**Hand-over after the visit to a group of analysis laboratories**

They want an adjustable single-channel hand pipette for 200 to 1000 µL. Their staff draw and deliver hundreds of times a shift and complain of sore thumbs. We expect to sell 100,000 a year.

**In use**
- Set in steps of 10 µL or finer, shown in figures that can be read in the hand; whole range in 20 turns or fewer. The setting must hold while they work.
- Error within 8 µL at 20 °C, the ISO 8655-2 limit for this size. Rooms are at 15 to 30 °C.
- Thumb travel 20 mm at most, including getting the last drop out. No more than 10 N to take up the full volume and 30 N to empty the tip, with a clear difference between the two.
- Length up to 280 mm, mass up to 110 g. The part in the palm: at most 40 x 30 mm.

**Tips**
- It must take their racked 1000 µL tips. These fit a cone 6.8 mm across its end, widening 0.07 mm per mm for 13 mm, and seat 9 mm deep. Their collar is 8.4 to 8.8 mm across.
- Only the tip may touch liquid. Used tips must come off untouched by hand, with 30 N or less.
- People ram tips on with 50 N and lean on the button with 35 N.

**Care**
- Wiped daily with 70% ethanol. The lower end must come off for washing, and its outside parts must bear steam at 121 °C.
- Their service bench must be able to trim the volume without dismantling anything or changing the figures shown.

**Making**
- Works cost: €15, calibrated.
- Our maker is a precision plastics moulder. Assembly is by hand, with no station for glue or welding.

# The design

Heights below are in mm from the foot of the handle.

**Moving 1000 µL with one thumb**

1. *Air between piston and liquid.* Only the tip may get wet. A piston in the liquid would have to be thrown away with each tip, and their racked tips have none.
2. *Piston 9.25 mm, stroke 15 mm.* The area is 67.2 mm², so 15 mm sweeps 1008 µL. A 6 mm piston would need 35 mm, well over the 20 mm allowed. A 15 mm piston needs only 5.7 mm, but a stop 0.05 mm out would then cost 8.8 µL, more than the whole error allowed; here it costs 3.4 µL. The air cushion stretches by an estimated 9 to 18 µL, and calibration takes up the difference.
3. *Return spring under the piston.* It pushes piston and spindle up together, so the piston needs no fastening and comes away with the cone for washing. A spring round the spindle would need its own length and a joint that pulls. The price is a steel spring in the air passage, where vapour reaches it. It gives 4.9 N at rest and 7 N at full travel.
4. *A lip seal that stays in the cone.* The FKM U-ring has each lip bent 0.2 mm. A spring holds it down through an acetal bush, which also guides the piston.

**Setting the stroke and showing it**

5. *A screw with 0.75 mm pitch.* One turn changes the stroke by 0.75 mm, or 50 µL, so 800 µL takes 16 turns. A 0.5 mm pitch would take 24 turns, over the limit. A nut that can't turn rests under a fixed flange, and the return spring keeps one thread flank loaded, which removes backlash.
6. *A moulded, hollow acetal spindle.* A solid steel one of this outline has about 3,800 mm³, or 30 g, against some 4 g in acetal. That would bring the pipette to about 120 g and add turning work to the cost. Plastic pays in drift: an estimated 0.5 µL per kelvin for screw and piston together.
7. *A four-ring counter.* A scale beside the plunger would have marks 0.15 mm apart for 10 µL, too fine to read. The units ring turns with the spindle and reads 0 and 5. Two of its teeth turn an eight-tooth pinion by a quarter, and this moves the next twenty-tooth ring by a tenth. Rings of 16.4 mm fit a 34 x 26 mm grip with the ejector behind them.
8. *Ten clicks a turn, 5 µL each.* Face teeth rising at about 42° are pressed together with 3.2 N, and 4.3 N at their tips.

**Two stops that the thumb can tell apart**

9. *A sprung stop sleeve.* After 15 mm the knob lands on a sleeve that a 12.7 N preload holds up (5.5 mm x 2.3 N/mm). The thumb force jumps from about 7.4 to 20 N. Another 2.5 mm blows out 168 µL of air, and the sleeve meets the flange.
10. *Calibration moves this stop, not the screw.* The sleeve hangs under a nut with 1 mm pitch: 1 µL takes about 5°, and the counter stays as it is. A key reaches the nut in the gap under the button.

**Getting rid of the tip**

11. *A separate ejector with its own thumb pad.* Ejecting as a third stage of the button would make 17.5 + 12 = 29.5 mm of travel. A sleeve round the cone pushes on the tip's collar. Its bore is 8.1 mm, and it rests 1.5 mm above a seated tip.

**What holds it together**

12. *A handle with a separate inner body.* The handle's bore is drawn on one long core, so it can't carry a flange with wider bores on both sides, nor side openings for the pinions. The inner body has them all. It is PBT-GF30, which is stiff and takes up little water, because it sets the distance between the stops. The handle is PC-ABS, with a hook that rests on the index finger and takes the thumb's push.
13. *Tip loads go straight up.* The cone's flange bears on the body's foot, and the body's top on a lip of the handle. Beside the openings about 50 mm² of the body is left, so 50 N gives 1 MPa before bending.
14. *PVDF for cone and piston, PP for the sleeve.* Both bear vapour and steam.

**How each family is made**

At 100,000 a year, moulds pay for nearly everything.

- Inner body: two round cores unscrew and meet at the flange; side slides form all that isn't round.
- Cone and sleeve: drawn along the axis, so no seam crosses the tip's taper.
- Piston: moulded, then its land is turned to h7.
- Spindle: split mould with cores from both ends.
- Rings and pinions: short teeth, with the rings' gates sunk between numerals, which are hot-foiled.
- Window: clear PC from a polished mould, with sloping barbs.
- Lip seal: compression moulded, with flash clear of the sealing edges.
- Springs and axle: 304 stainless wire, coiled or bent.
- Bought: one 2.2 x 9.5 tapping screw.

**Order of assembly, without glue**

1. Run the nut onto the spindle; put both into the body from below.
2. Add click spring, greased click ring, units ring and three digit rings; snap in the retainer.
3. Set the rings, lay in the pinions, press the axle through.
4. Push the handle over the body until it snaps; add window and hook cover.
5. From above: blow-out spring, stop sleeve, calibration nut, knob, screw, cap.
6. Fill the cone with lip seal, bush, return spring, piston and seal spring; screw it in.
7. Add ejector spring and pusher from above, and the sleeve from below.
8. Test for leaks, then calibrate by weighing water.

**Check against the brief**

- Range and steps: met, 200 to 1000 µL in 5 µL clicks.
- Turns: met, 16.
- Figures readable in the hand: to be tested. While several rings carry, the last one lags by an estimated 1 mm.
- Setting holds: to be tested. If the click's grease dries out, the dial can rest between two clicks. There is no volume lock; if the setting creeps, one must be added.
- Error within 8 µL: to be tested by weighing. At 30 °C drift alone would take about 5 µL.
- Thumb travel: met, 17.5 mm.
- Thumb forces: met by calculation, 7.4 of 10 N and 26.1 of 30 N; a dry seal adds about 0.8 N, which leaves 1.8 and 3.1 N for the springs' tolerance.
- Length, mass, grip: met, 250 of 280 mm, 95 of 110 g, 34 x 26 of 40 x 30 mm.
- Tip fit: met, the cone is 6.8 mm across its end and widens 0.07 mm per mm for 13 mm; its tolerance of ±0.05 mm shifts the seat by 0.7 mm, less than the sleeve's 1.5 mm gap.
- Only the tip wetted: met for liquid; vapour reaches cone, piston, seal and return spring.
- Ejection at 30 N or less: missed by calculation for tips rammed on with 50 N. The cone widens 0.035 mm per mm a side, so with friction of about 0.2 a tip comes off at (0.2 - 0.035)/(0.2 + 0.035) = 0.70 of the force that put it on: 35 N, and 39 N with the ejector's spring. Before release, a lever between pad and sleeve, which the model still lacks, must gear this down: 2 to 1 gives 35/2 + 4.5 = 22 N at the thumb, and 24 N with friction of 0.3, but leaves the sleeve 6 mm of travel instead of 12. Both have to be tested. For a tip put on gently about 16 N is expected, also to be tested, but the smallest collar overlaps the sleeve by only 0.15 mm a side. If it slips through, the sleeve's bore must narrow.
- 50 N on the cone: to be tested; the 1 MPa beside the openings leaves out bending, which has still to be worked out.
- 35 N on the button: to be tested. Two snap barbs carry it on about 6 mm², or 6 MPa.
- Hundreds of strokes a shift: to be tested for wear of seal, springs and stops.
- Ethanol: to be tested, above all where snaps stress the handle.
- Washing: met, the sleeve pulls off and the cone unscrews.
- Steam: to be tested on cone and sleeve. The handle isn't meant for it.
- Trimming: met, the key turns the nut by up to 0.7 of a turn, or 47 µL, either way.
- €15: not costed; parts, assembly and calibration have to be priced before release. Moulded threads, snaps and a single screw serve it.
- No glue or welding: met.

Still open: there is no slip clutch, so forcing the dial past either end can strip it. The drive between cap and knob must be made to slip first.

design.py (build123d, millimetres) builds the pieces and their assembly, and ends with product, the parts list, where each made piece names the folder of its shop programs. Its other words: bodies: what moves as one, the first standing still; joins: how the copies of a body hold; joints: a tree, each at 0 in the pose drawn; stops: copies that meet at the end of a range; couples: gears, screws, belts and cables; followers: pushed along until they touch; springs: their two ends; order: each copy with the way it comes from, and how far; show: about six seconds of the product at work; stands: false if it is held, hung or bolted down; pushed: stays until it is moved on; yearly: how many are made in a year; spec: the ratings, loads, sizes and flows of such a product; tolerances: datums, sizes and fits that matter, by piece. Part 1 of 2:

FILE: design.py
"""Adjustable single-channel pipette, 200 to 1000 µL, set to 1000 µL."""
from math import acos, atan2, cos, degrees, pi, radians, sin, tan

from build123d import *

# Z runs up the pipette's axis from the foot of the handle; the hook is at -X, the ejector at +X, the window at -Y.
DRAFT = 0.55
PLAY, FIT = 0.2, 0.1  # running fits between mouldings, and the close ones of guides and drives, on the diameter
GATE_FLAT, LATCH = 0.6, 0.25  # depth of a gate's flat; how far a square barb goes past its ledge
CRUSH, WEDGE = 0.12, 30  # how far a crush rib or wedge bites; slope of a barb that draws tight

# Metering: 9.25 across x 15 sweeps 1008 µL, of which the air cushion's stretch takes a little; 50 µL a turn, 5 µL a click
PISTON_D, PITCH, BLOW_OUT, CLICKS, TURNS = 9.25, 0.75, 2.5, 10, 16
SPARE = 0.3  # the screw runs on past 1000 and past 200
OVERRUN = 360 * SPARE / PITCH
STROKE = 20 * PITCH
FULL_STROKE = STROKE + BLOW_OUT

# Handle
FRONT, FLAT, BACK, CHANNEL_BACK, CHANNEL_TOP = -14, 4.2, 11.4, 20, 107.5
HALF_WIDTH, FACET_HALF, CHANNEL_HALF = 13, 9.1, (8.2, 6.6)
TOP, TOP_SLOPE, CREASE = 129, 7, 26
BORE_D, LIP, LEDGE, SPRING_SEAT, SHELF = 20, 125.5, 121.3, 85, 2.5
CHANNEL_IN = [(7, 7.1), (11, 6.8), (18.4, 5.2)]  # inside corners at the foot
HOOK_BEND, HOOK_R, HOOK_TIP, FINGER, FINGER_R = -19, 17.1, 116, (-24.7, 111), 13
HOOK_PLAN, FINGER_CROWN = ((-4, 10.9), (-40, 6.5)), 16
COVER_PLAN, COVER_SUNK = (9.6, -33.8, 5.5), 1.1  # half width at the axis, far end, half width there
COVER_CREST = [(-7.2, 129.9), (-14, 130.9), (-22, 131.9), (-29, 130.3), (-34.1, 125.9)]
PEGS, PEG_D, PEG_FOOT, PEG_LENGTH, COVER_GATE = (-17, -24), 3, 126.6, 2.9, (-10.8, 8.2)
WINDOW_Z, WINDOW, PANE, PANE_SEAT, LEG_HALF, LEG_LENGTH = 45.5, (6.4, 25), (10, 27.4), 11.75, 2.5, 2.4
PANE_PLACE = Pos(0, -PANE_SEAT, WINDOW_Z) * Rot(90 - DRAFT, 0, 0)  # the seat leans with the bore, so both barbs find the same wall

# Tip cone 1000: 6.8 across its end, widening 0.07 a mm for 13
CONE_END, TIP_D, TIP_TAPER, TIP_LENGTH = -93, 6.8, 0.07, 13
CONE_THREAD, CONE_TOP, CONE_FLANGE, CONE_HEX, CONE_BORE = 19, 17, 7, 14, 15.6  # M19 x 1
CYLINDER_D, CYLINDER_END, RETURN_SEAT, HEX_END = 9.8, -12.5, -53, -8
SEAL_FLOOR, SEAL_HEIGHT, HEEL, SEAL_LIP, LIP_PRESS = 8.6, 4.2, 1.2, 0.85, 0.2  # the inner lip presses on the piston with about 1.1 N
BUSH_NOSE, BUSH_FLANGE, BUSH_HEIGHT = 3.5, 4.9, 7.5
PISTON_END, LAND, TAIL, SPIGOT, SPIGOT_D, LEAD_IN = 9, 25, 36, 10.5, 6, (1, 1.2)

# Ejector; the sleeve's bore, 8.1, is under the collar of a tip 1000
SLEEVE_END, SLEEVE_TOP, SLEEVE_WALL, LUG_HALF, LUG_FOOT, LUG_LEAD = -82.5, 6.5, 1.2, 2.7, 3.5, (0.7, 1.2)
SLEEVE_ROWS = [(SLEEVE_END, 5.25, 5.25), (-20.5, 6.1, 6.1), (-13.3, 9.1, 12.4), (SLEEVE_TOP, 9.3, 12.6)]  # z, radius, reach to the back
EJECT, PUSHER_IN, PRONG_IN, PRONG_END, PUSHER_BACK, PUSHER_HALF, SPRING_X = 12, 11.7, 14.3, 0.5, 18, 4.5, 13.9
RELIEF = [(PUSHER_IN, 0), (PRONG_IN, 0), (PRONG_IN, 70.5), (PUSHER_IN, 74)]  # the pusher's rails clear the pinions: x, z
PAD = CHANNEL_TOP + EJECT
PAD_ROWS = [(PUSHER_IN, 15, 0, 6.8), (15, 14.8, 0.07, 5.9), (18.5, 14.4, 0.14, 5.5), (22, 13.5, 0.23, 5.2), (25, 11.6, 0.4, 4.8), (27.2, 7.6, 0.9, 4.1), (28, 3.6, 1.7, 3.3)]  # x, width, underside, top

# Inner body
BODY_FOOT, RING_FLOOR, SHOULDER, CLICK_SEAT, FLANGE = 10, 31.5, 58.5, 66.5, (92, 94)
RETAINER_D, RETAINER_FLANGE, RETAINER_FLOOR, TUBE_D, TUBE_BORE, TUBE_LENGTH = 17.8, 3, 1.5, 11.6, 9.5, 22.8
RETAINER_ARM, RETAINER_CATCH = 4, 20.8
CAL_THREAD, CAL_FOOT, CAL_HEIGHT, CAL_THREAD_END = 17, 120.5, 7.5, 117  # M17 x 1: calibration is stepless, 1 µL in 5 degrees
COLLAR = (17.8, 1.3)
ARM_WIDTH, ARM_ROOT, BARB, NOSE_HOLE, GUIDE = 5, 111, 0.8, 9.6, 3

# Spindle M8 x 0.75 and knob
SCREW_D, SPINDLE_FOOT, SPINDLE_HEX, NUT_HEIGHT = 8, 38, 8.1, 7
STUB_D, STUB_FLATS, STUB, KNOB_FLOOR = 6, 5, 6, 1.8
NUT_FOOT = FLANGE[0] - NUT_HEIGHT
THREAD_FOOT, NOSE = NUT_FOOT - SPARE, FLANGE[0] + TURNS * PITCH + SPARE
LANDING = CAL_FOOT + 2
STOP_FOOT, STOP_FLOOR = FLANGE[1] + BLOW_OUT, LANDING - STROKE
STOP_SEAT = STOP_FLOOR - 1.5
STEM_D, CAP_D, CAP_FOOT, CAP_HEIGHT, FACETS = 11.8, 20, 148.5, 8.5, 10
HEAD_D, HEAD, BEAD, DRIVE, DRIVE_DEPTH = 16.6, (1.2, 6), 0.2, 11.6, 3  # within the cap

# Counter: four rings of ten places, 5.2 apart, for numerals 3.7 x 2.5. Two teeth of a ring turn a pinion by a quarter,
# and the next ring by one place, within one click. The units ring reads 0, 5, 0, 5 and so carries five times a turn
MODULE, RING_TEETH, PINION_TEETH, PINION_D, AXLE_X, AXLE_D = 0.75, 20, 8, 7.9, 10.8, 1.5
RING_D, ROOT_D, RING_PITCH, BAND, LOCK, DIGIT_RINGS, UNITS_HEIGHT = 16.4, 13.4, 6.8, 1.3, 1.2, 3, 5.7
TOOTH, CLICK = 360 / RING_TEETH, 360 / CLICKS
UNITS_FOOT = RING_FLOOR + DIGIT_RINGS * RING_PITCH
RING_BORE, RING_GATE, DRUM_TOP, PINION_GAP = TUBE_D + 0.15, RING_D / 2 - 0.4, RING_PITCH - BAND, 0.3
PINION_FOOT = RING_FLOOR + RING_PITCH - BAND + PINION_GAP
PINION_ROOM = (PINION_FOOT - PINION_GAP / 2, PINION_FOOT + DIGIT_RINGS * RING_PITCH + PINION_GAP / 2)
AXLE_FOOT, AXLE_LENGTH, AXLE_LEG, AXLE_BEND, BEARING_R, BEARING_LENGTH = 33, 48, 4.5, 2.2, 2, 29.5
CROWN, CROWN_HEIGHT, CLICK_PLATE = (9.8, 14.3), 1.7, 1.1  # the click's face teeth: bore and outside; their flanks rise at 42 degrees, and are greased
CLICK_FOOT = UNITS_FOOT + UNITS_HEIGHT

# Coil springs: wire, outside diameter, active coils, free length, fitted length
SEAL_SEAT, CLICK_TOP = SEAL_FLOOR + HEEL + BUSH_FLANGE, CLICK_FOOT + CROWN_HEIGHT + CLICK_PLATE
SPRINGS = {
    "Return spring": (0.5, 5.2, 44, 103, PISTON_END - RETURN_SEAT),
    "Blow-out spring": (1.2, 15, 3, 17.5, STOP_SEAT - FLANGE[1]),
    "Click spring": (0.8, 14.2, 2, 10.4, CLICK_SEAT - CLICK_TOP),  # 3.2 to 4.3 N
    "Seal spring": (1, 14.6, 4, 26, RING_FLOOR - RETAINER_FLOOR - SEAL_SEAT),  # 9.3 N, on the seal's heel
    "Ejector spring": (0.5, 4.2, 30, 44, PAD - SPRING_SEAT),
}


def taper(length):
    """What draft adds to a diameter over this length."""
    return 2 * length * tan(radians(DRAFT))


def turned(*outline, mode=Mode.ADD):
    """Revolves an outline about the axis; a corner is (diameter, z) or (diameter, z, radius)."""
    face = Face(Wire.make_polygon([(d / 2, 0, z) for d, z, *_ in outline]))
    for d, z, radius in (corner for corner in outline if len(corner) == 3):
        face = face.fillet_2d(radius, [face.vertices().sort_by_distance((d / 2, 0, z))[0]])
    revolve(face, Axis.Z, mode=mode)


def block(x, y, z, mode=Mode.ADD):
    with Locations((min(x), min(y), min(z))):
        Box(abs(x[1] - x[0]), abs(y[1] - y[0]), abs(z[1] - z[0]), align=Align.MIN, mode=mode)


def gate_flat(d, parting, end):
    """A flat at +X, in which the gate's vestige stands clear of the bore round it."""
    x = d / 2 - GATE_FLAT
    side = Face(Wire.make_polygon([(x, 0, parting), (x - taper(abs(end - parting)) / 2, 0, end), (d, 0, end), (d, 0, parting)]))
    extrude(side, amount=d, both=True, mode=Mode.SUBTRACT)


def both_sides(half):
    """A closed outline from its corners at +Y."""
    return [(x, -y) for x, y in half] + list(half)[::-1]


def above_crest(sunk=0):
    """All that lies over the handle's sloping top and the back of the hook."""
    slope = radians(TOP_SLOPE)
    normal = Vector(sin(slope), cos(slope))
    start, bend = (Vector(x, TOP - x * tan(slope)) - normal * sunk for x in (30, HOOK_BEND))
    end = bend - normal * (HOOK_R - sunk) - Vector(HOOK_R - sunk, 0)
    with BuildPart() as air:
        with BuildSketch(Plane.XZ):
            with BuildLine():
                Line(start, bend)
                TangentArc(bend, end, tangent=bend - start)
                Polyline(end, (-45, end.Y), (-45, 140), (30, 140), start)
            make_face()
        extrude(amount=30, both=True)
    return air.part


def finger_room(wall=0):
    """The saddle under the hook."""
    with BuildPart() as room:
        with BuildSketch(Plane.XY.offset(FINGER[1])):
            with Locations((FINGER[0], 0)):
                Rectangle(FINGER_R + FINGER_CROWN, 24, align=(Align.MIN, Align.CENTER))
            with Locations((FINGER[0] + FINGER_R + FINGER_CROWN, 0)):
                Circle(FINGER_CROWN - wall, mode=Mode.SUBTRACT)
        revolve(axis=Axis((FINGER[0], 0, FINGER[1]), (0, 1, 0)))
    return room.part


def cover_plan(inset):
    wide, far, narrow = COVER_PLAN
    with BuildSketch() as plan:
        Polygon(*both_sides([(far + inset, narrow - inset), (0, wide - inset)]), align=None)
        Circle(BORE_D / 2 + 1.3 + inset, mode=Mode.SUBTRACT)
        fillet(plan.vertices().group_by(Axis.X)[-1], 1.4 - inset)
        fillet(plan.vertices().group_by(Axis.X)[0], 2.5 - inset)
    return plan.sketch


def channel_plan(inset):
    with BuildSketch() as plan:
        Polygon(*both_sides([(x - inset, y - inset) for x, y in CHANNEL_IN]), align=None)
        fillet(plan.vertices().group_by(Axis.X)[-1], 0.4)
    return plan.sketch


def bore_half(z):
    """From the axis to a flat of the handle's bore."""
    return (BORE_D + taper(LIP - z)) / 2


def handle_bore():
    """Twelve flats centre the inner body."""
    with BuildPart() as bore:
        with BuildSketch(Plane.XY.offset(LIP)):
            RegularPolygon(BORE_D / 2, 12, major_radius=False, rotation=15)
        extrude(amount=-LIP, taper=-DRAFT)
    return bore.part


def make_handle():
    with BuildPart() as hook:
        with BuildSketch(Plane.XY.offset(HOOK_TIP - 1.5)):
            Polygon(*both_sides(HOOK_PLAN[::-1]), align=None)
        extrude(amount=20)
        add(finger_room(), mode=Mode.SUBTRACT)
        with BuildSketch(Plane.YZ.offset(FINGER[0])):  # round tip
            with Locations((0, HOOK_TIP + 7.5)):
                Rectangle(30, 12, align=(Align.CENTER, Align.MAX))
                Circle(7.5, mode=Mode.SUBTRACT)
        extrude(amount=-20, mode=Mode.SUBTRACT)
    with BuildPart() as hollow:  # the hook is cored out under its cover
        loft([Pos(0, 0, 122) * cover_plan(1), Pos(0, 0, 133) * cover_plan(0.8)])
        add(finger_room(2), mode=Mode.SUBTRACT)
        with Locations(*[(x, 0, 120) for x in PEGS]):
            Cone(1.9, 1.7, PEG_FOOT - 120, align=(Align.CENTER, Align.CENTER, Align.MIN), mode=Mode.SUBTRACT)
    with BuildPart() as peg:  # for the cover's sockets
        turned((0, 0), (PEG_D, 0), (PEG_D, PEG_LENGTH - 0.5), (PEG_D - 0.6, PEG_LENGTH), (0, PEG_LENGTH))
    with BuildPart() as recess:
        with BuildSketch(Plane.XY.offset(120)):
            add(cover_plan(0))
            with Locations(COVER_GATE):  # room for the cover's gate
                Circle(0.8)
        extrude(amount=14)
        add(above_crest(COVER_SUNK), mode=Mode.INTERSECT)
    with BuildPart() as handle:
        with BuildSketch() as section:
            with BuildLine():
                side = [(-FLAT, HALF_WIDTH), (FLAT, HALF_WIDTH), (BACK - 0.5, FACET_HALF), (BACK + 0.1, CHANNEL_HALF[0]), (CHANNEL_BACK - 0.4, CHANNEL_HALF[1])]
                Polyline(side)
                Polyline([(x, -y) for x, y in side])
                Spline(side[0], (FRONT, 0), (-FLAT, -HALF_WIDTH), tangents=[Vector(-1, 0).rotate(Axis.Z, a) for a in (CREASE, 180 - CREASE)], tangent_scalars=[1.2, 1.2])
                ThreePointArc(side[-1], (CHANNEL_BACK, 0), (side[-1][0], -CHANNEL_HALF[1]))
            make_face()
            fillet(section.vertices().group_by(Axis.X)[-1], 1.5)
        extrude(amount=TOP + 5)
        chamfer(handle.edges().group_by(Axis.Z)[0], 0.3)
        add(hook.part)
        add(above_crest(), mode=Mode.SUBTRACT)
        fillet([e for e in handle.edges() if e.center().X < FRONT - 1], 0.6)
        with BuildSketch(Plane.XZ):  # room for the thumb pad
            Polygon((BACK, CHANNEL_TOP), (25, CHANNEL_TOP), (25, TOP + 3), (BACK - 0.24, TOP + 3), align=None)
        extrude(amount=15, both=True, mode=Mode.SUBTRACT)
        add([hollow.part, recess.part], mode=Mode.SUBTRACT)
        with Locations(*[(x, 0, PEG_FOOT) for x in PEGS]):
            add(peg.part)
        # bore and lip for the inner body
        add(handle_bore(), mode=Mode.SUBTRACT)
        turned((0, LIP), (COLLAR[0] + 0.4, LIP), (COLLAR[0] + 0.4, LIP + 1), (19, LIP + 1), (19.3, TOP + 3), (0, TOP + 3), mode=Mode.SUBTRACT)
        with BuildSketch(Plane.XY.offset(LEDGE)):  # ledges for its snap arms
            Rectangle(ARM_WIDTH + 0.6, BORE_D + 2.2)
        extrude(amount=10, taper=-1, mode=Mode.SUBTRACT)
        # ejector channel, with a tongue for the spring
        shelf = SPRING_SEAT - SHELF
        loft([channel_plan(0), Pos(0, 0, shelf) * channel_plan(taper(shelf) / 2)], ruled=True, mode=Mode.SUBTRACT)
        with BuildSketch(Plane.XY.offset(CHANNEL_TOP)):
            with Locations((BACK, 0)):
                Rectangle(PUSHER_BACK + 0.4 - BACK, 2 * PUSHER_HALF + 0.7, align=(Align.MIN, Align.CENTER))
        extrude(amount=SPRING_SEAT - CHANNEL_TOP, taper=DRAFT, mode=Mode.SUBTRACT)
        with BuildSketch(Plane.XY.offset(shelf)):
            with Locations((BACK + taper(CHANNEL_TOP - SPRING_SEAT) / 2, 0)):
                Rectangle(6, 2 * PUSHER_HALF - 0.1, align=(Align.MIN, Align.CENTER))
                Rectangle(4.2, 4.2, align=(Align.MIN, Align.CENTER), mode=Mode.SUBTRACT)
        extrude(amount=SHELF, mode=Mode.SUBTRACT)
        # window
        with BuildSketch(PANE_PLACE):
            Rectangle(PANE[0] + PLAY, PANE[1] + PLAY)
            with Locations((PANE[0] / 2, 0)):  # room for the pane's gate
                Rectangle(1.4, 4)
        extrude(amount=2, taper=-3, mode=Mode.SUBTRACT)
        with BuildSketch(PANE_PLACE):
            Rectangle(*WINDOW)
        extrude(amount=-3, taper=1.5, mode=Mode.SUBTRACT)
    return handle.part


def make_hook_cover():
    with BuildPart() as cover:
        with BuildSketch(Plane.XZ):
            with BuildLine():
                Spline(COVER_CREST)
                Polyline(COVER_CREST[-1], (COVER_CREST[-1][0], 120), (COVER_CREST[0][0], 120), COVER_CREST[0])
            make_face()
        extrude(amount=10, both=True)
        extrude(Pos(0, 0, 120) * cover_plan(PLAY / 2), amount=14, mode=Mode.INTERSECT)
        add(above_crest(COVER_SUNK), mode=Mode.INTERSECT)
        with Locations(*[(x, 0, PEG_FOOT + 0.2) for x in PEGS]):  # sockets stretch over the handle's pegs: polypropylene bears that under ethanol
            Cone(PEG_D / 2 + 0.85, PEG_D / 2 + 0.95, 3.7, align=(Align.CENTER, Align.CENTER, Align.MIN))
            Cylinder((PEG_D - 0.09) / 2, PEG_LENGTH, align=(Align.CENTER, Align.CENTER, Align.MIN), mode=Mode.SUBTRACT)
    return cover.part


def make_window():
    """Its seat lies on z = 0; the legs point into the handle."""
    leg, barb = WINDOW[1] / 2 - 0.1, 0.45
    root = bore_half(WINDOW_Z) - PANE_SEAT + 0.1
    crest = root - barb * tan(radians(WEDGE))
    with BuildPart() as window:
        with BuildSketch():
            Rectangle(*PANE)
        extrude(amount=1.1, taper=2)
        chamfer(window.edges().group_by(Axis.Z)[-1].filter_by(Axis.Y), 0.4)
        with BuildSketch(Plane.YZ):  # the sloping barbs of its legs spring against the wall's edge, and draw it onto its seat
            Polygon((leg, 0), (leg - 1, 0), (leg - 1, -LEG_LENGTH), (leg - 0.2, -LEG_LENGTH), (leg + barb, crest - 0.25), (leg + barb, crest), (leg, root), align=None)
            mirror(about=Plane.YZ)
        extrude(amount=LEG_HALF, both=True)
    return window.part


def axle_seats():
    """Four seats, open to alternate sides, grip the axle all round: z from, z to, side."""
    (low, high), end = PINION_ROOM, AXLE_FOOT + BEARING_LENGTH
    return [(AXLE_FOOT, (AXLE_FOOT + low) / 2, 1), ((AXLE_FOOT + low) / 2, low + 1, -1), (high - 1, (high + end) / 2, -1), ((high + end) / 2, end, 1)]


BODY_BORE = [(CONE_THREAD, BODY_FOOT), (CONE_THREAD, CONE_TOP + 1.5), (RETAINER_D + 0.3, CONE_TOP + 3), (RETAINER_D, RING_FLOOR), (RING_D + 0.95, RING_FLOOR),
             (RING_D + 0.4, SHOULDER), (CROWN[1] + 1.5, SHOULDER), (CROWN[1] + 0.5, SHOULDER + 0.6), (CROWN[1] + 0.3, CLICK_SEAT), (12.5, CLICK_SEAT), (12, FLANGE[0]),
             (NOSE_HOLE, FLANGE[0]), (NOSE_HOLE, FLANGE[1]), (15.5, FLANGE[1]), (15.95, CAL_THREAD_END - 0.5), (CAL_THREAD, CAL_THREAD_END), (CAL_THREAD, LIP)]


def make_inner_body():  # its bore is round throughout, so that both cores can unscrew
    foot_d, top_d = 21.8, BORE_D - PLAY
    wedge = [(y, LEDGE - CRUSH + (y - bore_half(LEDGE)) * tan(radians(WEDGE))) for y in (9, top_d / 2 + BARB)]
    with BuildPart() as body:
        turned((0, BODY_FOOT), (foot_d, BODY_FOOT), (foot_d, 20), (21, 22), (21, 29), (19.8, AXLE_FOOT - 1), (19.8, SHOULDER + 4), (18, SHOULDER + 6), (18, CLICK_SEAT + 1),
               (16.2, CLICK_SEAT + 3), (16.2, FLANGE[0] - 2), (18.3, FLANGE[0]), (18.3, CAL_THREAD_END - 3), (top_d, CAL_THREAD_END - 1), (top_d, LIP - 0.3), (top_d - 0.4, LIP), (0, LIP))
        for d, z in ((foot_d, BODY_FOOT), (top_d, CAL_THREAD_END - 1)):  # three crush ribs at each end wedge it in the handle's bore
            with Locations((0, 0, z)), PolarLocations(d / 2 - 0.6, 3, 60):
                Cone(bore_half(z) + CRUSH - d / 2 + 0.6, 0.64, 9, rotation=(0, 0, 180), align=(Align.CENTER, Align.CENTER, Align.MIN))
        with BuildSketch(Plane.XY.offset(BODY_FOOT)):  # key in the channel, which guides the pusher's foot, with a pad for the gate
            Polygon(*both_sides([(6, 6.85), (11, 6.5), (PRONG_IN - 0.3, 5.8), (PRONG_IN - 0.3, 1.6), (PRONG_IN + 0.2, 1.3)]), align=None)
        extrude(amount=3)
        with Locations((AXLE_X, 0, AXLE_FOOT - 1)):  # bearings of the axle
            Cylinder(BEARING_R, BEARING_LENGTH + 1, align=(Align.CENTER, Align.CENTER, Align.MIN))
        with BuildSketch(Plane.YZ):  # barbs: the calibration nut spreads them up the handle's ledges, which draws the body against the lip and pinches the nut's thread
            Polygon(*wedge, (top_d / 2 + BARB, LEDGE + 0.9), (9, LIP), align=None)
            mirror(about=Plane.YZ)
        extrude(amount=ARM_WIDTH / 2 - 0.2, both=True)
        turned((0, BODY_FOOT), *BODY_BORE, (0, LIP), mode=Mode.SUBTRACT)
        with BuildSketch(Plane.XZ.offset(5)):
            with Locations((0, SHOULDER - 1)):  # guides of the click ring and the travelling nut
                Rectangle(GUIDE + FIT, FLANGE[0] - SHOULDER + 1, align=(Align.CENTER, Align.MIN))
            with Locations((0, RETAINER_CATCH - LATCH)):  # catches of the retainer
                Rectangle(RETAINER_ARM + 0.5, 3.6, align=(Align.CENTER, Align.MIN))
        slots = extrude(amount=7, taper=-DRAFT, mode=Mode.PRIVATE)
        add([slots, slots.mirror(Plane.XZ)], mode=Mode.SUBTRACT)
        with BuildSketch(Plane.XY.offset(ARM_ROOT)):  # slits beside the snap arms
            with Locations((ARM_WIDTH / 2, 6)):
                Polygon((0, 0), (0.6, 0), (2, 5), (-0.1, 5), align=None)
            mirror(about=Plane.XZ)
            mirror(about=Plane.YZ)
        extrude(amount=LIP - ARM_ROOT, dir=(0, 0, 1), mode=Mode.SUBTRACT)
        with BuildSketch(Plane.XZ.offset(7)):  # mask: one numeral of each ring shows, and bars hide the teeth
            with Locations((0, WINDOW_Z)):
                Rectangle(4.8, WINDOW[1])
            with Locations(*[(0, UNITS_FOOT + 0.4 - k * RING_PITCH) for k in range(DIGIT_RINGS)]):
                Rectangle(WINDOW[0], 2 * BAND + LOCK, mode=Mode.SUBTRACT)
        extrude(amount=5, taper=-12, mode=Mode.SUBTRACT)
        with BuildSketch(Plane.XZ):  # opening for the pinions
            with Locations((6.2, PINION_ROOM[0])):
                Rectangle(8, PINION_ROOM[1] - PINION_ROOM[0], align=Align.MIN)
        extrude(amount=9, both=True, taper=-DRAFT, mode=Mode.SUBTRACT)
        grip = AXLE_D / 2 - 0.04
        for low, high, side in axle_seats():
            with BuildSketch(Plane.XY.offset(low)):
                with Locations((AXLE_X, 0)):
                    Circle(grip)
                    Polygon((-grip, 0), (grip, 0), (grip + 0.1, side * 6), (-grip - 0.1, side * 6), align=None)
            extrude(amount=high - low, dir=(0, 0, 1), mode=Mode.SUBTRACT)
    return body.part


def make_spindle():
    shoulder, nose, socket = (z - SPINDLE_FOOT for z in (THREAD_FOOT, NOSE, PISTON_END + LAND + SPIGOT))
    with BuildPart() as spindle:
        with BuildSketch():
            RegularPolygon(SPINDLE_HEX / 2, 6, major_radius=False)
            Circle(4.6, mode=Mode.INTERSECT)
        extrude(amount=shoulder)
        turned((0, shoulder), (SCREW_D, shoulder), (SCREW_D, nose), (STUB_D, nose), (STUB_D, nose + STUB - 0.3), (STUB_D - 0.6, nose + STUB), (0, nose + STUB))
        for side in (1, -1):  # flats that the knob drives
            block((-4, 4), (side * STUB_FLATS / 2, side * 4), (nose, nose + STUB), Mode.SUBTRACT)
        # socket for the piston, core, pilot for the screw
        turned((0, 0), (SPIGOT_D + 0.8, 0), (SPIGOT_D + 0.45, 0.4), (SPIGOT_D + 0.3, socket), (5.3, socket), (5.3 - taper(shoulder - 2 - socket), shoulder - 2), (3.9, shoulder),
               (3.9 - taper(nose - 2 - shoulder), nose - 2), (1.7, nose - 1), (1.8, nose + STUB), (0, nose + STUB), mode=Mode.SUBTRACT)
    return spindle.part


def make_travelling_nut():
    with BuildPart() as nut:
        with BuildSketch():
            Circle(5.85)
            Rectangle(GUIDE, 15.6)
        extrude(amount=NUT_HEIGHT, taper=DRAFT)
        Hole(SCREW_D / 2)
    return nut.part


def make_knob():
    landing, head, top = (z - NOSE for z in (LANDING, CAP_FOOT + HEAD[0], CAP_FOOT + HEAD[1]))
    seat, nose_d = STUB + 0.2 + KNOB_FLOOR, NOSE_HOLE - 0.3
    with BuildPart() as knob:
        collar = head - 1.8
        turned((0, 0), (nose_d - taper(landing), 0), (nose_d, landing, 0.15), (STEM_D - taper(collar - landing), landing), (STEM_D, collar, 1), (14.6, collar), (15, head, 0.3),
               (HEAD_D, head), (HEAD_D - 0.38, top - 0.5), (HEAD_D - 1.2, top), (0, top))
        with BuildSketch(Plane.XY.offset(top)):  # hexagon that the cap drives
            RegularPolygon(DRIVE / 2 + 0.03, 6, major_radius=False)
        extrude(amount=head - top + 0.5, taper=DRAFT, mode=Mode.SUBTRACT)
        gate_flat(HEAD_D, head, top)
        # cored from the top, down to the screw's seat
        turned((0, 0), (2.5, 0), (2.5, seat), (5.4, seat, 0.4), (5.7, landing + 1.6), (7.9, landing + 2.6, 0.8), (8.5, top), (0, top), mode=Mode.SUBTRACT)
        with BuildSketch():  # socket on the spindle's flats
            Circle(STUB_D / 2 + 0.09)
            Rectangle(STUB_D + 1, STUB_FLATS + 0.16, mode=Mode.INTERSECT)
        extrude(amount=seat - KNOB_FLOOR, taper=DRAFT, mode=Mode.SUBTRACT)
    return knob.part


def make_button_cap():
    with BuildPart() as cap:
        with BuildSketch(Plane.XZ) as dome:
            with BuildLine():
                rim = (CAP_D / 2 + 0.1, CAP_HEIGHT - 1.7)
                Polyline((0, CAP_HEIGHT), (0, 0), (rim[0], 0), rim)
                TangentArc((0, CAP_HEIGHT), rim, tangent=(1, 0))
            make_face()
            fillet(dome.vertices().group_by(Axis.X)[-1].sort_by(Axis.Y)[-1], 2.6)
        revolve(axis=Axis.Z)
        with BuildSketch():
            RegularPolygon(CAP_D / 2, FACETS)
        extrude(amount=CAP_HEIGHT + 1, taper=1, mode=Mode.INTERSECT)
        # socket for the knob's head, with a bead that snaps under it
        turned((0, 0), (HEAD_D + 0.2, 0), (HEAD_D - 2 * BEAD, 0.7), (HEAD_D - 2 * BEAD, HEAD[0] - BEAD), (HEAD_D, HEAD[0]), (HEAD_D - 0.42, HEAD[1]), (0, HEAD[1]), mode=Mode.SUBTRACT)
        with BuildSketch(Plane.XY.offset(HEAD[1] - DRIVE_DEPTH)):  # hollow hexagon that drives the knob
            RegularPolygon(DRIVE / 2 - 0.04, 6, major_radius=False)
        extrude(amount=DRIVE_DEPTH + 1, taper=-DRAFT)
        turned((0, 0), (9.8, 0), (9.4, CAP_HEIGHT - 2.1, 0.5), (0, CAP_HEIGHT - 1.7), mode=Mode.SUBTRACT)
    return cap.part


def make_stop_sleeve():
    seat, floor, top = (z - STOP_FOOT for z in (STOP_SEAT, STOP_FLOOR, CAL_FOOT))
    with BuildPart() as sleeve:
        turned((NOSE_HOLE - 0.3, 0), (11.8, 0), (11.8 + taper(seat), seat, 0.3), (15.2, seat), (15.2 + taper(top - seat), top),
               (12.1 + taper(top - floor), top), (12.1, floor, 0.3), (NOSE_HOLE - 0.3 + taper(floor), floor))
    return sleeve.part


def make_calibration_nut():
    with BuildPart() as nut:
        collar = CAL_HEIGHT - COLLAR[1]
        turned((0, 0), (CAL_THREAD - 1, 0), (CAL_THREAD, 0.5), (CAL_THREAD, collar), (0, collar))
        with BuildSketch(Plane.XY.offset(collar)):  # collar, with notches for the service key
            Circle(COLLAR[0] / 2)
            with PolarLocations(0, 2, 45, 180):
                Rectangle(CAL_THREAD - 2, 1.6, mode=Mode.SUBTRACT)
        extrude(amount=COLLAR[1], dir=(0, 0, 1))
        turned((0, 0), (STEM_D + FIT - taper(CAL_HEIGHT), 0), (STEM_D + FIT, CAL_HEIGHT), (0, CAL_HEIGHT), mode=Mode.SUBTRACT)  # guides the stem, and tapers with it
    return nut.part


def tooth(teeth, shift, root, tip):
    """One 20 degree involute tooth on +X, thinned 0.03; the centre distance gives the rest of the backlash."""
    angle = radians(20)
    base = MODULE * teeth / 2 * cos(angle)
    involute = lambda a: tan(a) - a
    half = lambda r: (pi / 2 + 2 * shift * tan(angle) - 0.03 / MODULE) / teeth + involute(angle) - involute(acos(min(1, base / r)))
    with BuildSketch() as shape:
        with BuildLine():
            flanks = [[Vector(r * cos(half(r)), side * r * sin(half(r))) for r in (root - 0.1, base, (base + tip) / 2, tip + 0.02)] for side in (1, -1)]
            for flank in flanks:
                Line(flank[:2])
                ThreePointArc(flank[1:])
            Line(flanks[0][0], flanks[1][0])
            Line(flanks[0][-1], flanks[1][-1])
        make_face()
        Circle(tip, mode=Mode.INTERSECT)
    return shape.sketch


def ring_tooth():
    return tooth(RING_TEETH, -0.15, ROOT_D / 2, RING_D / 2)


def ring_drum(carries):
    """What every ring has: two teeth for each carry, the locking rim with a gap over them, and a smooth band for the hot-foiled numerals."""
    carry_tooth = ring_tooth()
    with BuildPart() as drum:
        with BuildSketch(Plane.XY.offset(BAND)):
            Circle(RING_D / 2)
            with PolarLocations(0, carries):
                Polygon(*[Vector(r, 0).rotate(Axis.Z, k * TOOTH / 2) for r, k in ((3, 1), (RING_D, 1), (RING_D, 3), (3, 3))], align=None, mode=Mode.SUBTRACT)
        extrude(amount=LOCK)
        with BuildSketch():
            Circle(ROOT_D / 2)
            with PolarLocations(0, carries), PolarLocations(0, 2, TOOTH / 2, 2 * TOOTH):
                add(carry_tooth)
        extrude(amount=BAND + LOCK)
        with BuildSketch(Plane.XY.offset(BAND + LOCK)):
            Circle(RING_D / 2)
            with Locations((-RING_GATE, 0)):  # the gate is sunk between two numerals
                Rectangle(1, 1.3, align=(Align.MAX, Align.CENTER), mode=Mode.SUBTRACT)
        extrude(amount=DRUM_TOP - BAND - LOCK)
    return drum.part


def make_digit_ring():
    drum, gear_tooth = ring_drum(1), ring_tooth()
    with BuildPart() as ring:
        add(drum)
        with BuildSketch(Plane.XY.offset(DRUM_TOP)):
            Circle(ROOT_D / 2)
            with PolarLocations(0, RING_TEETH, TOOTH / 2):
                add(gear_tooth)
        extrude(amount=BAND)
        turned((0, 0), (RING_BORE + taper(RING_PITCH), 0), (RING_BORE, RING_PITCH), (0, RING_PITCH), mode=Mode.SUBTRACT)
    return ring.part


def crown():
    """The click's face teeth, with helical flanks and no lands; a notch lies on +X."""
    notch = [Face(Wire.make_polygon([Vector(r, 0, abs(k) * CROWN_HEIGHT).rotate(Axis.Z, k * CLICK / 2) for k in (-1, 0, 1)])) for r in (CROWN[0] / 2 - 0.3, CROWN[1] / 2 + 1)]
    with BuildPart() as teeth:
        turned((CROWN[0], -0.5), (CROWN[1], -0.5), (CROWN[1], CROWN_HEIGHT - 0.1), (CROWN[0], CROWN_HEIGHT - 0.1))
        with PolarLocations(0, CLICKS):
            add(loft(notch, ruled=True, mode=Mode.PRIVATE), mode=Mode.SUBTRACT)
    return teeth.part


def make_units_ring():
    drum, teeth = ring_drum(CLICKS // 2), crown()
    web = RING_FLOOR + TUBE_LENGTH + 0.4 - UNITS_FOOT
    with BuildPart() as ring:
        add(drum)
        add(Pos(0, 0, UNITS_HEIGHT) * teeth)
        turned((0, 0), (RING_BORE + taper(web), 0), (RING_BORE, web), (CROWN[0], web), (SPINDLE_HEX - 0.2, web + 0.6), (0, web + 0.6), mode=Mode.SUBTRACT)
        with BuildSketch():  # the spindle slides here
            RegularPolygon((SPINDLE_HEX + FIT) / 2, 6, major_radius=False)
        extrude(amount=UNITS_HEIGHT, mode=Mode.SUBTRACT)
    return ring.part


def make_click_ring():  # sprung onto the units ring's teeth; its keys slide in the body's guides
    teeth = Pos(0, 0, CROWN_HEIGHT) * Rot(180, 0, CLICK / 2) * crown()
    with BuildPart() as ring:
        with BuildSketch(Plane.XY.offset(CROWN_HEIGHT + 0.1)):
            Circle((CROWN[1] + FIT) / 2)
            Rectangle(GUIDE, RING_D - 0.3)
            Circle(TUBE_BORE / 2, mode=Mode.SUBTRACT)
        extrude(amount=CLICK_PLATE - 0.1)
        chamfer(ring.edges().group_by(Axis.Z)[-1].filter_by(GeomType.LINE).filter_by(Axis.Y), 0.3)
        add(teeth)
    return ring.part


def make_pinion():  # every second tooth is long, and locks on the ring's rim
    root, short = 2.35, 2 * (BAND - PINION_GAP)
    pinion_tooth = tooth(PINION_TEETH, 0.45, root, PINION_D / 2)
    with BuildPart() as pinion:
        for count, height in ((PINION_TEETH, short), (PINION_TEETH // 2, short + LOCK)):
            with BuildSketch():
                Circle(root)
                with PolarLocations(0, count, 360 / PINION_TEETH):
                    add(pinion_tooth)
            extrude(amount=height)
        Cone(1.9, 1.8, RING_PITCH, align=(Align.CENTER, Align.CENTER, Align.MIN))
        turned((0, 0), (AXLE_D + FIT, 0), (AXLE_D + FIT, RING_PITCH - 0.4), (AXLE_D + 0.7, RING_PITCH), (0, RING_PITCH), mode=Mode.SUBTRACT)
    return pinion.part


def make_axle():  # its leg lies under the handle's spring tongue, so it can't work out
    with BuildPart() as axle:
        with BuildLine(Plane.XZ):
            FilletPolyline((0, 0), (0, AXLE_LENGTH), (AXLE_LEG, AXLE_LENGTH), radius=AXLE_BEND)
        with BuildSketch():
            Circle(AXLE_D / 2)
        sweep()
        chamfer([edge for end in axle.faces().filter_by(GeomType.PLANE) for edge in end.edges()], 0.3)
    return axle.part


def make_retainer():  # the rings run on its tube; z = 0 is their floor
    rim, skirt, under, foot, waist = RETAINER_D - 0.05, -RETAINER_FLANGE, -RETAINER_FLOOR, RETAINER_CATCH - RING_FLOOR, TUBE_LENGTH / 2
    with BuildPart() as retainer:
        turned((15.7, foot), (rim + 1.2, foot), (rim + 1.2, foot + 0.6), (rim + 0.2, foot + 3), (rim, under), (15.5, under))  # two barbed arms
        with BuildSketch(Plane.XY.offset(foot)):
            Rectangle(RETAINER_ARM, 20)
        extrude(amount=-foot, taper=-3.5, mode=Mode.INTERSECT)
        turned((15.1, skirt), (rim + 0.06, skirt), (rim, 0), (TUBE_D, 0), (TUBE_D, TUBE_LENGTH - 0.4), (TUBE_D - 0.5, TUBE_LENGTH), (TUBE_BORE + taper(waist), TUBE_LENGTH),
               (TUBE_BORE, waist), (TUBE_BORE + taper(waist), -0.5), (TUBE_BORE + 1.5, under), (15, under))
        for side in (1, -1):  # the tube has no draft, so that all rings have the same play; its seams lie on these flats
            block((-2, 2), (side * (TUBE_D / 2 - 0.08), side * 7), (0, TUBE_LENGTH), Mode.SUBTRACT)
        gate_flat(RETAINER_D, skirt, 0)
    return retainer.part


def make_piston(stock=0):  # the land is turned to size from a moulding with stock on it, between a collet on the tail's neck and a centre in the spigot
    top, low, high, end_d = LAND + SPIGOT, PISTON_D + stock, PISTON_D + stock + taper(LAND), PISTON_D - LEAD_IN[0]
    shoulder = [(high, LAND)] if stock else [(PISTON_D, LAND - LEAD_IN[1]), (end_d, LAND)]
    with BuildPart() as piston:
        turned((0, -TAIL), (2.2, -TAIL), (3.8 - taper(TAIL - 4), 1 - TAIL), (3.8, -3), (3.8, 0, 0.2), (end_d, 0), (low, LEAD_IN[1] * (low - end_d) / LEAD_IN[0]), *shoulder,
               (SPIGOT_D + taper(SPIGOT), LAND, 0.4), (SPIGOT_D, top), (4.76, top), (4.3, top - 0.4), (4.3 - taper(top - 3), 3), (0, 2.4))
    return piston.part


def make_seal_bush():  # its nose stands on the seal's heel, between the lips
    bore, rim, middle = PISTON_D + 0.15, CONE_BORE - FIT, (PISTON_D + CONE_BORE) / 2
    with BuildPart() as bush:
        turned((bore, BUSH_NOSE), (middle - 1, BUSH_NOSE), (middle - 0.85, 0, 0.2), (middle + 0.85, 0, 0.2), (middle + 1, BUSH_NOSE), (rim, BUSH_NOSE),
               (rim, BUSH_FLANGE), (12.4, BUSH_FLANGE), (12.3, BUSH_HEIGHT), (bore + 0.8, BUSH_HEIGHT), (bore + 0.08, BUSH_HEIGHT - 0.6))
        gate_flat(rim, BUSH_FLANGE, BUSH_NOSE)
    return bush.part


def make_lip_seal():  # a greased U-ring, hollow side up; its lips are drawn free, into piston and cone
    def lip(face, away):
        corners = [(0.2, 0), (0.2, HEEL), (0.08, SEAL_HEIGHT - 1), (-LIP_PRESS, SEAL_HEIGHT - 0.5), (0.2, SEAL_HEIGHT), (SEAL_LIP, SEAL_HEIGHT), (SEAL_LIP + 0.2, HEEL)]
        return [(face + 2 * away * off, z) for off, z in corners]

    with BuildPart() as seal:
        turned(*lip(CONE_BORE, -1), *lip(PISTON_D, 1)[::-1])
    return seal.part


def make_tip_cone():
    with BuildPart() as cone:
        with BuildSketch(Plane.XY.offset(CONE_FLANGE)):  # the hexagon reaches out of the handle for the spanner, and guides the sleeve over its whole stroke
            RegularPolygon((CONE_HEX + taper(CONE_FLANGE)) / 2, 6, major_radius=False)
        extrude(amount=HEX_END - 3 - CONE_FLANGE, taper=DRAFT)
        turned((0, HEX_END - 2.5), (12.6, HEX_END - 2.5), (15.6 - taper(CONE_FLANGE - HEX_END), HEX_END), (15.6, CONE_FLANGE), (0, CONE_FLANGE), mode=Mode.INTERSECT)
        turned((0, CONE_END), (TIP_D, CONE_END, 0.6), (TIP_D + TIP_TAPER * TIP_LENGTH, CONE_END + TIP_LENGTH), (9.2, -20.5), (13, -13), (13.4, CONE_FLANGE),
               (21, CONE_FLANGE), (21, BODY_FOOT), (CONE_THREAD, BODY_FOOT), (CONE_THREAD, CONE_TOP - 0.6), (CONE_THREAD - 1.2, CONE_TOP), (0, CONE_TOP))
        # air passage, seat of the return spring, cylinder, recess for the seal
        turned((0, CONE_END), (3.4, CONE_END), (3.4 + taper(RETURN_SEAT - CONE_END), RETURN_SEAT), (5.5, RETURN_SEAT), (6.2, -18), (CYLINDER_D - 0.2, CYLINDER_END),
               (CYLINDER_D + 0.2, SEAL_FLOOR), (CONE_BORE, SEAL_FLOOR, 0.2), (CONE_BORE, SEAL_FLOOR + 3), (CONE_BORE + 0.1, CONE_TOP - 1), (CONE_BORE + 0.7, CONE_TOP), (0, CONE_TOP), mode=Mode.SUBTRACT)
    return cone.part


def sleeve_form(wall):
    with BuildPart() as form:
        for z, radius, reach in SLEEVE_ROWS:
            with BuildSketch(Plane.XY.offset(z)):
                with BuildLine():
                    CenterArc((0, 0), radius - wall, 90, 180)
                    EllipticalCenterArc((0, 0), reach - wall, radius - wall, start_angle=-90, arc_size=180)
                make_face()
        loft(ruled=True)
    return form.part


def make_ejector_sleeve():
    outside, inside = sleeve_form(0), sleeve_form(SLEEVE_WALL)
    with BuildPart() as sleeve:
        add(outside)
        fillet(sleeve.edges().group_by(Axis.Z)[0], 0.6)
        block((10, 17.8), (-LUG_HALF, LUG_HALF), (LUG_FOOT, SLEEVE_TOP))  # lug for the pusher's prongs, with a lead-in
        with BuildSketch(Plane.YZ.offset(PRONG_IN - PLAY)):
            Polygon((LUG_HALF, SLEEVE_TOP), (LUG_HALF - LUG_LEAD[0], SLEEVE_TOP), (LUG_HALF, SLEEVE_TOP - LUG_LEAD[1]), align=None)
            mirror(about=Plane.YZ)
        extrude(amount=4, dir=(1, 0, 0), mode=Mode.SUBTRACT)
        block((9, PRONG_IN - PLAY), (-PUSHER_HALF, PUSHER_HALF), (LUG_FOOT, SLEEVE_TOP))  # a shoulder and a gusset spread its load into the wall
        with BuildSketch(Plane.XZ):
            Polygon((12, LUG_FOOT), (12, LUG_FOOT - 3.2), (17, LUG_FOOT), align=None)
        extrude(amount=0.8, both=True)
        add(inside, mode=Mode.SUBTRACT)
    return sleeve.part


def make_ejector_pusher():
    step, groove, inner = SPRING_SEAT + EJECT + 1, LUG_HALF + 0.15, Plane.YZ.offset(PUSHER_IN)
    with BuildPart() as pusher:
        for x, width, under, top in PAD_ROWS:
            with BuildSketch(Plane.YZ.offset(x)):
                with Locations((0, PAD + (under + top) / 2)):
                    RectangleRounded(width, top - under, min(0.35 * (top - under), 1.4))
        loft()
        for half, low, high, back in ((PUSHER_HALF, step, PAD + 1, PUSHER_BACK), (PUSHER_HALF - 0.2, PRONG_END, step + 1, PUSHER_BACK - 0.6)):
            with BuildSketch(inner):
                with Locations((0, low)):
                    Rectangle(2 * half, high - low, align=(Align.CENTER, Align.MIN))
            extrude(amount=back - PUSHER_IN, taper=1)
        with BuildSketch(inner):  # a catch on each rail springs out under the handle's shelf, and ends the return
            shelf = SPRING_SEAT - SHELF
            Polygon(*[(y, z) for z, y in both_sides([(shelf - 6, PUSHER_HALF - 0.4), (shelf - 0.8, PUSHER_HALF + 0.45), (shelf, PUSHER_HALF + 0.45)])][::-1], align=None)
        extrude(amount=2, dir=(1, 0, 0))
        with BuildSketch(inner):  # groove for the spring, core of the pad
            with Locations((0, SLEEVE_TOP - 1)):
                Rectangle(2 * groove, PAD - SLEEVE_TOP + 1, align=(Align.CENTER, Align.MIN))
        extrude(amount=4.5, taper=DRAFT, mode=Mode.SUBTRACT)
        for depth, width, height in ((0, 11.4, 2.6), (13.5, 7.4, 1.5)):
            with BuildSketch(inner.offset(depth)):
                with Locations((0, PAD + 2.7)):
                    RectangleRounded(width, height, 0.6)
        loft(mode=Mode.SUBTRACT)
        with BuildSketch(inner):  # two prongs with a flared mouth latch under the sleeve's lug; a firm pull frees it
            slit, barb, mouth = SLEEVE_TOP + 6, LUG_HALF - 0.5, LUG_HALF + 1
            ramp = [(LUG_FOOT + (y - LUG_HALF) * tan(radians(40)), y) for y in (barb, groove)]
            Polygon(*[(y, z) for z, y in both_sides([(0, mouth), (PRONG_END, mouth), (LUG_FOOT - 0.7, barb), *ramp, (slit, groove), (slit, 1.8), (SLEEVE_TOP, 1.8)])][::-1], align=None)
        extrude(amount=7, dir=(1, 0, 0), mode=Mode.SUBTRACT)
        with BuildSketch(Plane.XZ):
            Polygon(*RELIEF, align=None)
        extrude(amount=PUSHER_HALF, both=True, mode=Mode.SUBTRACT)
    return pusher.part


def make_spring(name):  # the coils are drawn as a tube
    wire, outer, _, _, fitted = SPRINGS[name]
    with BuildPart() as spring:
        turned((outer - 2 * wire, 0), (outer, 0), (outer, fitted), (outer - 2 * wire, fitted))
    return spring.part


def make_screw():
    with BuildPart() as screw:
        turned((0, -9.5), (0.4, -9.5), (2.2, -7.7), (2.2, 0), (4.2, 0), (4.2, 1.1), (2.8, 1.8), (0, 1.8))
    return screw.part


TILT = degrees(atan2(PAD_ROWS[-1][0] - CHANNEL_BACK, PAD + PAD_ROWS[-1][2]))
POSE = Pos(0, 0, CHANNEL_BACK * cos(radians(TILT))) * Rot(0, 90 - TILT, 0)


def up(z, x=0):
    return POSE * Pos(x, 0, z)


def at(z, x=0, y=0):
    return list((POSE * Pos(x, y, z)).position)


def way(z, x=0, y=0):
    return list(Vector(at(z, x, y)) - POSE.position)

if __name__ == "__main__":
    digit_ring, pinion = make_digit_ring(), make_pinion()
    assembly = Compound(children=[
        POSE * make_handle(),  # Handle-1
        POSE * make_hook_cover(),  # Hook cover-1
        POSE * PANE_PLACE * make_window(),  # Window-1
        POSE * make_inner_body(),  # Inner body-1
        up(SPINDLE_FOOT) * make_spindle(),  # Spindle-1
        up(NUT_FOOT) * make_travelling_nut(),  # Travelling nut-1
        up(NOSE) * make_knob(),  # Knob-1
        up(NOSE + STUB + 0.2 + KNOB_FLOOR) * make_screw(),  # Knob screw-1
        up(CAP_FOOT) * make_button_cap(),  # Button cap-1
        up(STOP_FOOT) * make_stop_sleeve(),  # Stop sleeve-1
        up(FLANGE[1]) * make_spring("Blow-out spring"),  # Blow-out spring-1
        up(CAL_FOOT) * make_calibration_nut(),  # Calibration nut-1
        up(CLICK_TOP) * make_spring("Click spring"),  # Click spring-1
        up(CLICK_FOOT) * make_click_ring(),  # Click ring-1
        up(UNITS_FOOT) * make_units_ring(),  # Units ring-1
        *[up(RING_FLOOR + k * RING_PITCH) * digit_ring for k in reversed(range(DIGIT_RINGS))],  # Digit ring
        *[up(PINION_FOOT + k * RING_PITCH, AXLE_X) * pinion for k in reversed(range(DIGIT_RINGS))],  # Pinion
        up(AXLE_FOOT, AXLE_X) * make_axle(),  # Axle-1
        up(RING_FLOOR) * make_retainer(),  # Retainer-1
        up(PISTON_END) * make_piston(),  # Piston-1
        up(RETURN_SEAT) * make_spring("Return spring"),  # Return spring-1
        up(SEAL_FLOOR) * make_lip_seal(),  # Lip seal-1
        up(SEAL_FLOOR + HEEL) * make_seal_bush(),  # Seal bush-1
        up(SEAL_SEAT) * make_spring("Seal spring"),  # Seal spring-1
        POSE * make_tip_cone(),  # Tip cone-1
        POSE * make_ejector_sleeve(),  # Ejector sleeve-1
        POSE * make_ejector_pusher(),  # Ejector pusher-1
        up(SPRING_SEAT, SPRING_X) * make_spring("Ejector spring"),  # Ejector spring-1
    ])


def made(name, material, finish, **more):
    return {name: {"folder": name.lower().replace(" ", "_").replace("-", "_"), "material": material, "finish": finish, **more}}


def thread(male, d, pitch, low, high):  # formed in the tool and drawn plain
    return {"male": male, "d": d, "pitch": pitch, "from": [0, 0, low], "to": [0, 0, high]}


def joint(name, kind, moves, z, on="frame", x=0, **more):
    return {"name": name, "type": kind, "on": on, "moves": moves, "at": at(z, x), "axis": DOWN, **more}


def thumb(act, start, end, curve, *more):
    return {"act": act, "joint": "plunger", "from": start, "to": end, "grip": "Button cap-1", "at": at(CAP_FOOT + CAP_HEIGHT), "hold": "Handle-1",
            "by": ["Return spring-1", ["Lip seal-1", "Piston-1"], "grease", *more], "curve": curve, "source": "worked"}


def put(copy, side, travel):
    return {"put": [copy], "from": side, "travel": travel}


UP, DOWN = way(1), way(-1)
WHITE, BLUE, BLACK, STEEL = "#f1f1ec plastic", "#6b93c4 plastic", "#1b1b1d plastic", "stainless steel"
ACETAL = "acetal (POM)"
product = {
    "name": "Adjustable single-channel pipette, 200-1000 µL",
    "yearly": 100000,
    "pieces": {
        **made("Handle", "PC-ABS", WHITE),
        **made("Hook cover", "PP", "#e2eaf4 plastic"),
        **made("Window", "PC", "clear"),
        **made("Inner body", "PBT-GF30", BLACK, threads=[thread(False, CONE_THREAD, 1, BODY_FOOT, CONE_TOP + 1.5), thread(False, CAL_THREAD, 1, CAL_THREAD_END, LIP)]),
        **made("Spindle", ACETAL, BLACK, threads=[thread(True, SCREW_D, PITCH, THREAD_FOOT - SPINDLE_FOOT, NOSE - SPINDLE_FOOT)]),
        **made("Travelling nut", "PA6", WHITE, threads=[thread(False, SCREW_D, PITCH, 0, NUT_HEIGHT)]),
        **made("Knob", ACETAL, WHITE),
        "Knob screw": {"bought": "TAPPING 2.2x9.5", "finish": STEEL},
        **made("Button cap", "PP", BLUE),
        **made("Stop sleeve", ACETAL, WHITE),
        **made("Calibration nut", "PA6", WHITE, threads=[thread(True, CAL_THREAD, 1, 0, CAL_HEIGHT - COLLAR[1])]),  # both nuts swell alike, and move both stops one way
        **made("Click ring", "PA6", BLACK),
        **made("Units ring", ACETAL, BLACK),
        **made("Digit ring", ACETAL, BLACK),
        **made("Pinion", "PA6", WHITE),
        **made("Axle", "stainless steel 304", STEEL),
        **made("Retainer", ACETAL, BLACK),
        **made("Piston", "PVDF", BLACK),
        **made("Lip seal", "rubber FKM", "black rubber"),
        **made("Seal bush", ACETAL, WHITE),
        **made("Tip cone", "PVDF", BLACK, threads=[thread(True, CONE_THREAD, 1, BODY_FOOT, CONE_TOP)]),
        **made("Ejector sleeve", "PP", BLUE),
        **made("Ejector pusher", ACETAL, "#4f76ad plastic"),
        **{name: made(name, "stainless steel 304", STEEL)[name] for name in SPRINGS},
    },
    "bodies": {
        "frame": ["Handle-1"],  # in service the tip cone unscrews, and a key turns the calibration nut by up to 0.7 of a turn either way
        "nut": ["Travelling nut-1"],
        "spindle": ["Spindle-1", "Knob-1", "Knob screw-1", "Button cap-1"],
        "piston": ["Piston-1"],
        "stop sleeve": ["Stop sleeve-1"],
        "click ring": ["Click ring-1"],
        "units ring": ["Units ring-1"],
        "first pinion": ["Pinion-1"],
        "tens ring": ["Digit ring-1"],
        "second pinion": ["Pinion-2"],
        "hundreds ring": ["Digit ring-2"],
        "third pinion": ["Pinion-3"],
        "thousands ring": ["Digit ring-3"],
        "ejector": ["Ejector pusher-1", "Ejector sleeve-1"],
    },
    "joins": [
        ["Inner body-1", "Handle-1", "snap"], ["Window-1", "Handle-1", "snap"], ["Hook cover-1", "Handle-1", "press"],
        ["Retainer-1", "Inner body-1", "snap"], ["Axle-1", "Inner body-1", "press"],
        ["Button cap-1", "Knob-1", "snap"], ["Ejector pusher-1", "Handle-1", "snap"], ["Ejector sleeve-1", "Ejector pusher-1", "snap"],
    ],
    "joints": [
        joint("plunger", "slide", "nut", NUT_FOOT, range=[0, FULL_STROKE]),  # at 1000 µL; each turn of the screw takes a pitch off it
        joint("volume", "screw", "spindle", NUT_FOOT, on="nut", pitch=PITCH, range=[-OVERRUN, 360 * TURNS + OVERRUN]),
        joint("piston", "slide", "piston", SEAL_SEAT, range=[0, FULL_STROKE]),
        joint("blow-out", "slide", "stop sleeve", STOP_FLOOR, range=[0, BLOW_OUT]),
        joint("click", "slide", "click ring", CLICK_TOP, range=[-CROWN_HEIGHT, 0]),
        joint("units", "hinge", "units ring", UNITS_FOOT + 1, holds_by=["Click ring-1", "Units ring-1"]),
        joint("first carry", "hinge", "first pinion", PINION_FOOT + 2.5 * RING_PITCH, x=AXLE_X),
        joint("tens", "hinge", "tens ring", RING_FLOOR + 2.5 * RING_PITCH),
        joint("second carry", "hinge", "second pinion", PINION_FOOT + 1.5 * RING_PITCH, x=AXLE_X),
        joint("hundreds", "hinge", "hundreds ring", RING_FLOOR + 1.5 * RING_PITCH),
        joint("third carry", "hinge", "third pinion", PINION_FOOT + 0.5 * RING_PITCH, x=AXLE_X),
        joint("thousands", "hinge", "thousands ring", RING_FLOOR + 0.5 * RING_PITCH),
        joint("eject", "slide", "ejector", CHANNEL_TOP, x=SPRING_X, range=[0, EJECT]),
    ],
    "stops": [
        {"joint": "plunger", "at": 0, "between": ["Travelling nut-1", "Inner body-1"]},
        {"joint": "volume", "at": -OVERRUN, "between": ["Spindle-1", "Travelling nut-1"]},
        {"joint": "volume", "at": 360 * TURNS + OVERRUN, "between": ["Knob-1", "Travelling nut-1"]},
        {"joint": "blow-out", "at": 0, "between": ["Stop sleeve-1", "Calibration nut-1"]},
        {"joint": "blow-out", "at": BLOW_OUT, "between": ["Stop sleeve-1", "Inner body-1"]},
        {"joint": "eject", "at": 0, "between": ["Ejector pusher-1", "Handle-1"]},
        {"joint": "eject", "at": EJECT, "between": ["Ejector pusher-1", "Handle-1"]},
    ],
    "couples": [
        {"follows": "units", "drive": "volume", "ratio": 1, "between": ["Units ring-1", "Spindle-1"]},
        {"follows": "thousands", "drive": "third carry", "ratio": -PINION_TEETH / RING_TEETH, "between": ["Digit ring-3", "Pinion-3"]},
    ],
    "followers": [
        {"joint": "piston", "between": ["Piston-1", "Spindle-1"], "toward": -1},
        {"joint": "blow-out", "between": ["Stop sleeve-1", "Knob-1"], "toward": -1},
        {"joint": "click", "between": ["Click ring-1", "Units ring-1"], "toward": 1},
        {"joint": "first carry", "between": ["Pinion-1", "Units ring-1"], "pushed": True},
        {"joint": "tens", "between": ["Digit ring-1", "Pinion-1"], "pushed": True},
        {"joint": "second carry", "between": ["Pinion-2", "Digit ring-1"], "pushed": True},
        {"joint": "hundreds", "between": ["Digit ring-2", "Pinion-2"], "pushed": True},
        {"joint": "third carry", "between": ["Pinion-3", "Digit ring-2"], "pushed": True},
    ],
    "springs": [
        {"copy": "Return spring-1", "from": ["frame", at(RETURN_SEAT)], "to": ["piston", at(PISTON_END)]},
        {"copy": "Blow-out spring-1", "from": ["frame", at(FLANGE[1])], "to": ["stop sleeve", at(STOP_SEAT)]},
        {"copy": "Click spring-1", "from": ["click ring", at(CLICK_TOP)], "to": ["frame", at(CLICK_SEAT)]},
        {"copy": "Seal spring-1", "from": ["frame", at(SEAL_SEAT)], "to": ["frame", at(RING_FLOOR - RETAINER_FLOOR)]},
        {"copy": "Ejector spring-1", "from": ["frame", at(SPRING_SEAT, SPRING_X)], "to": ["ejector", at(PAD, SPRING_X)]},
    ],
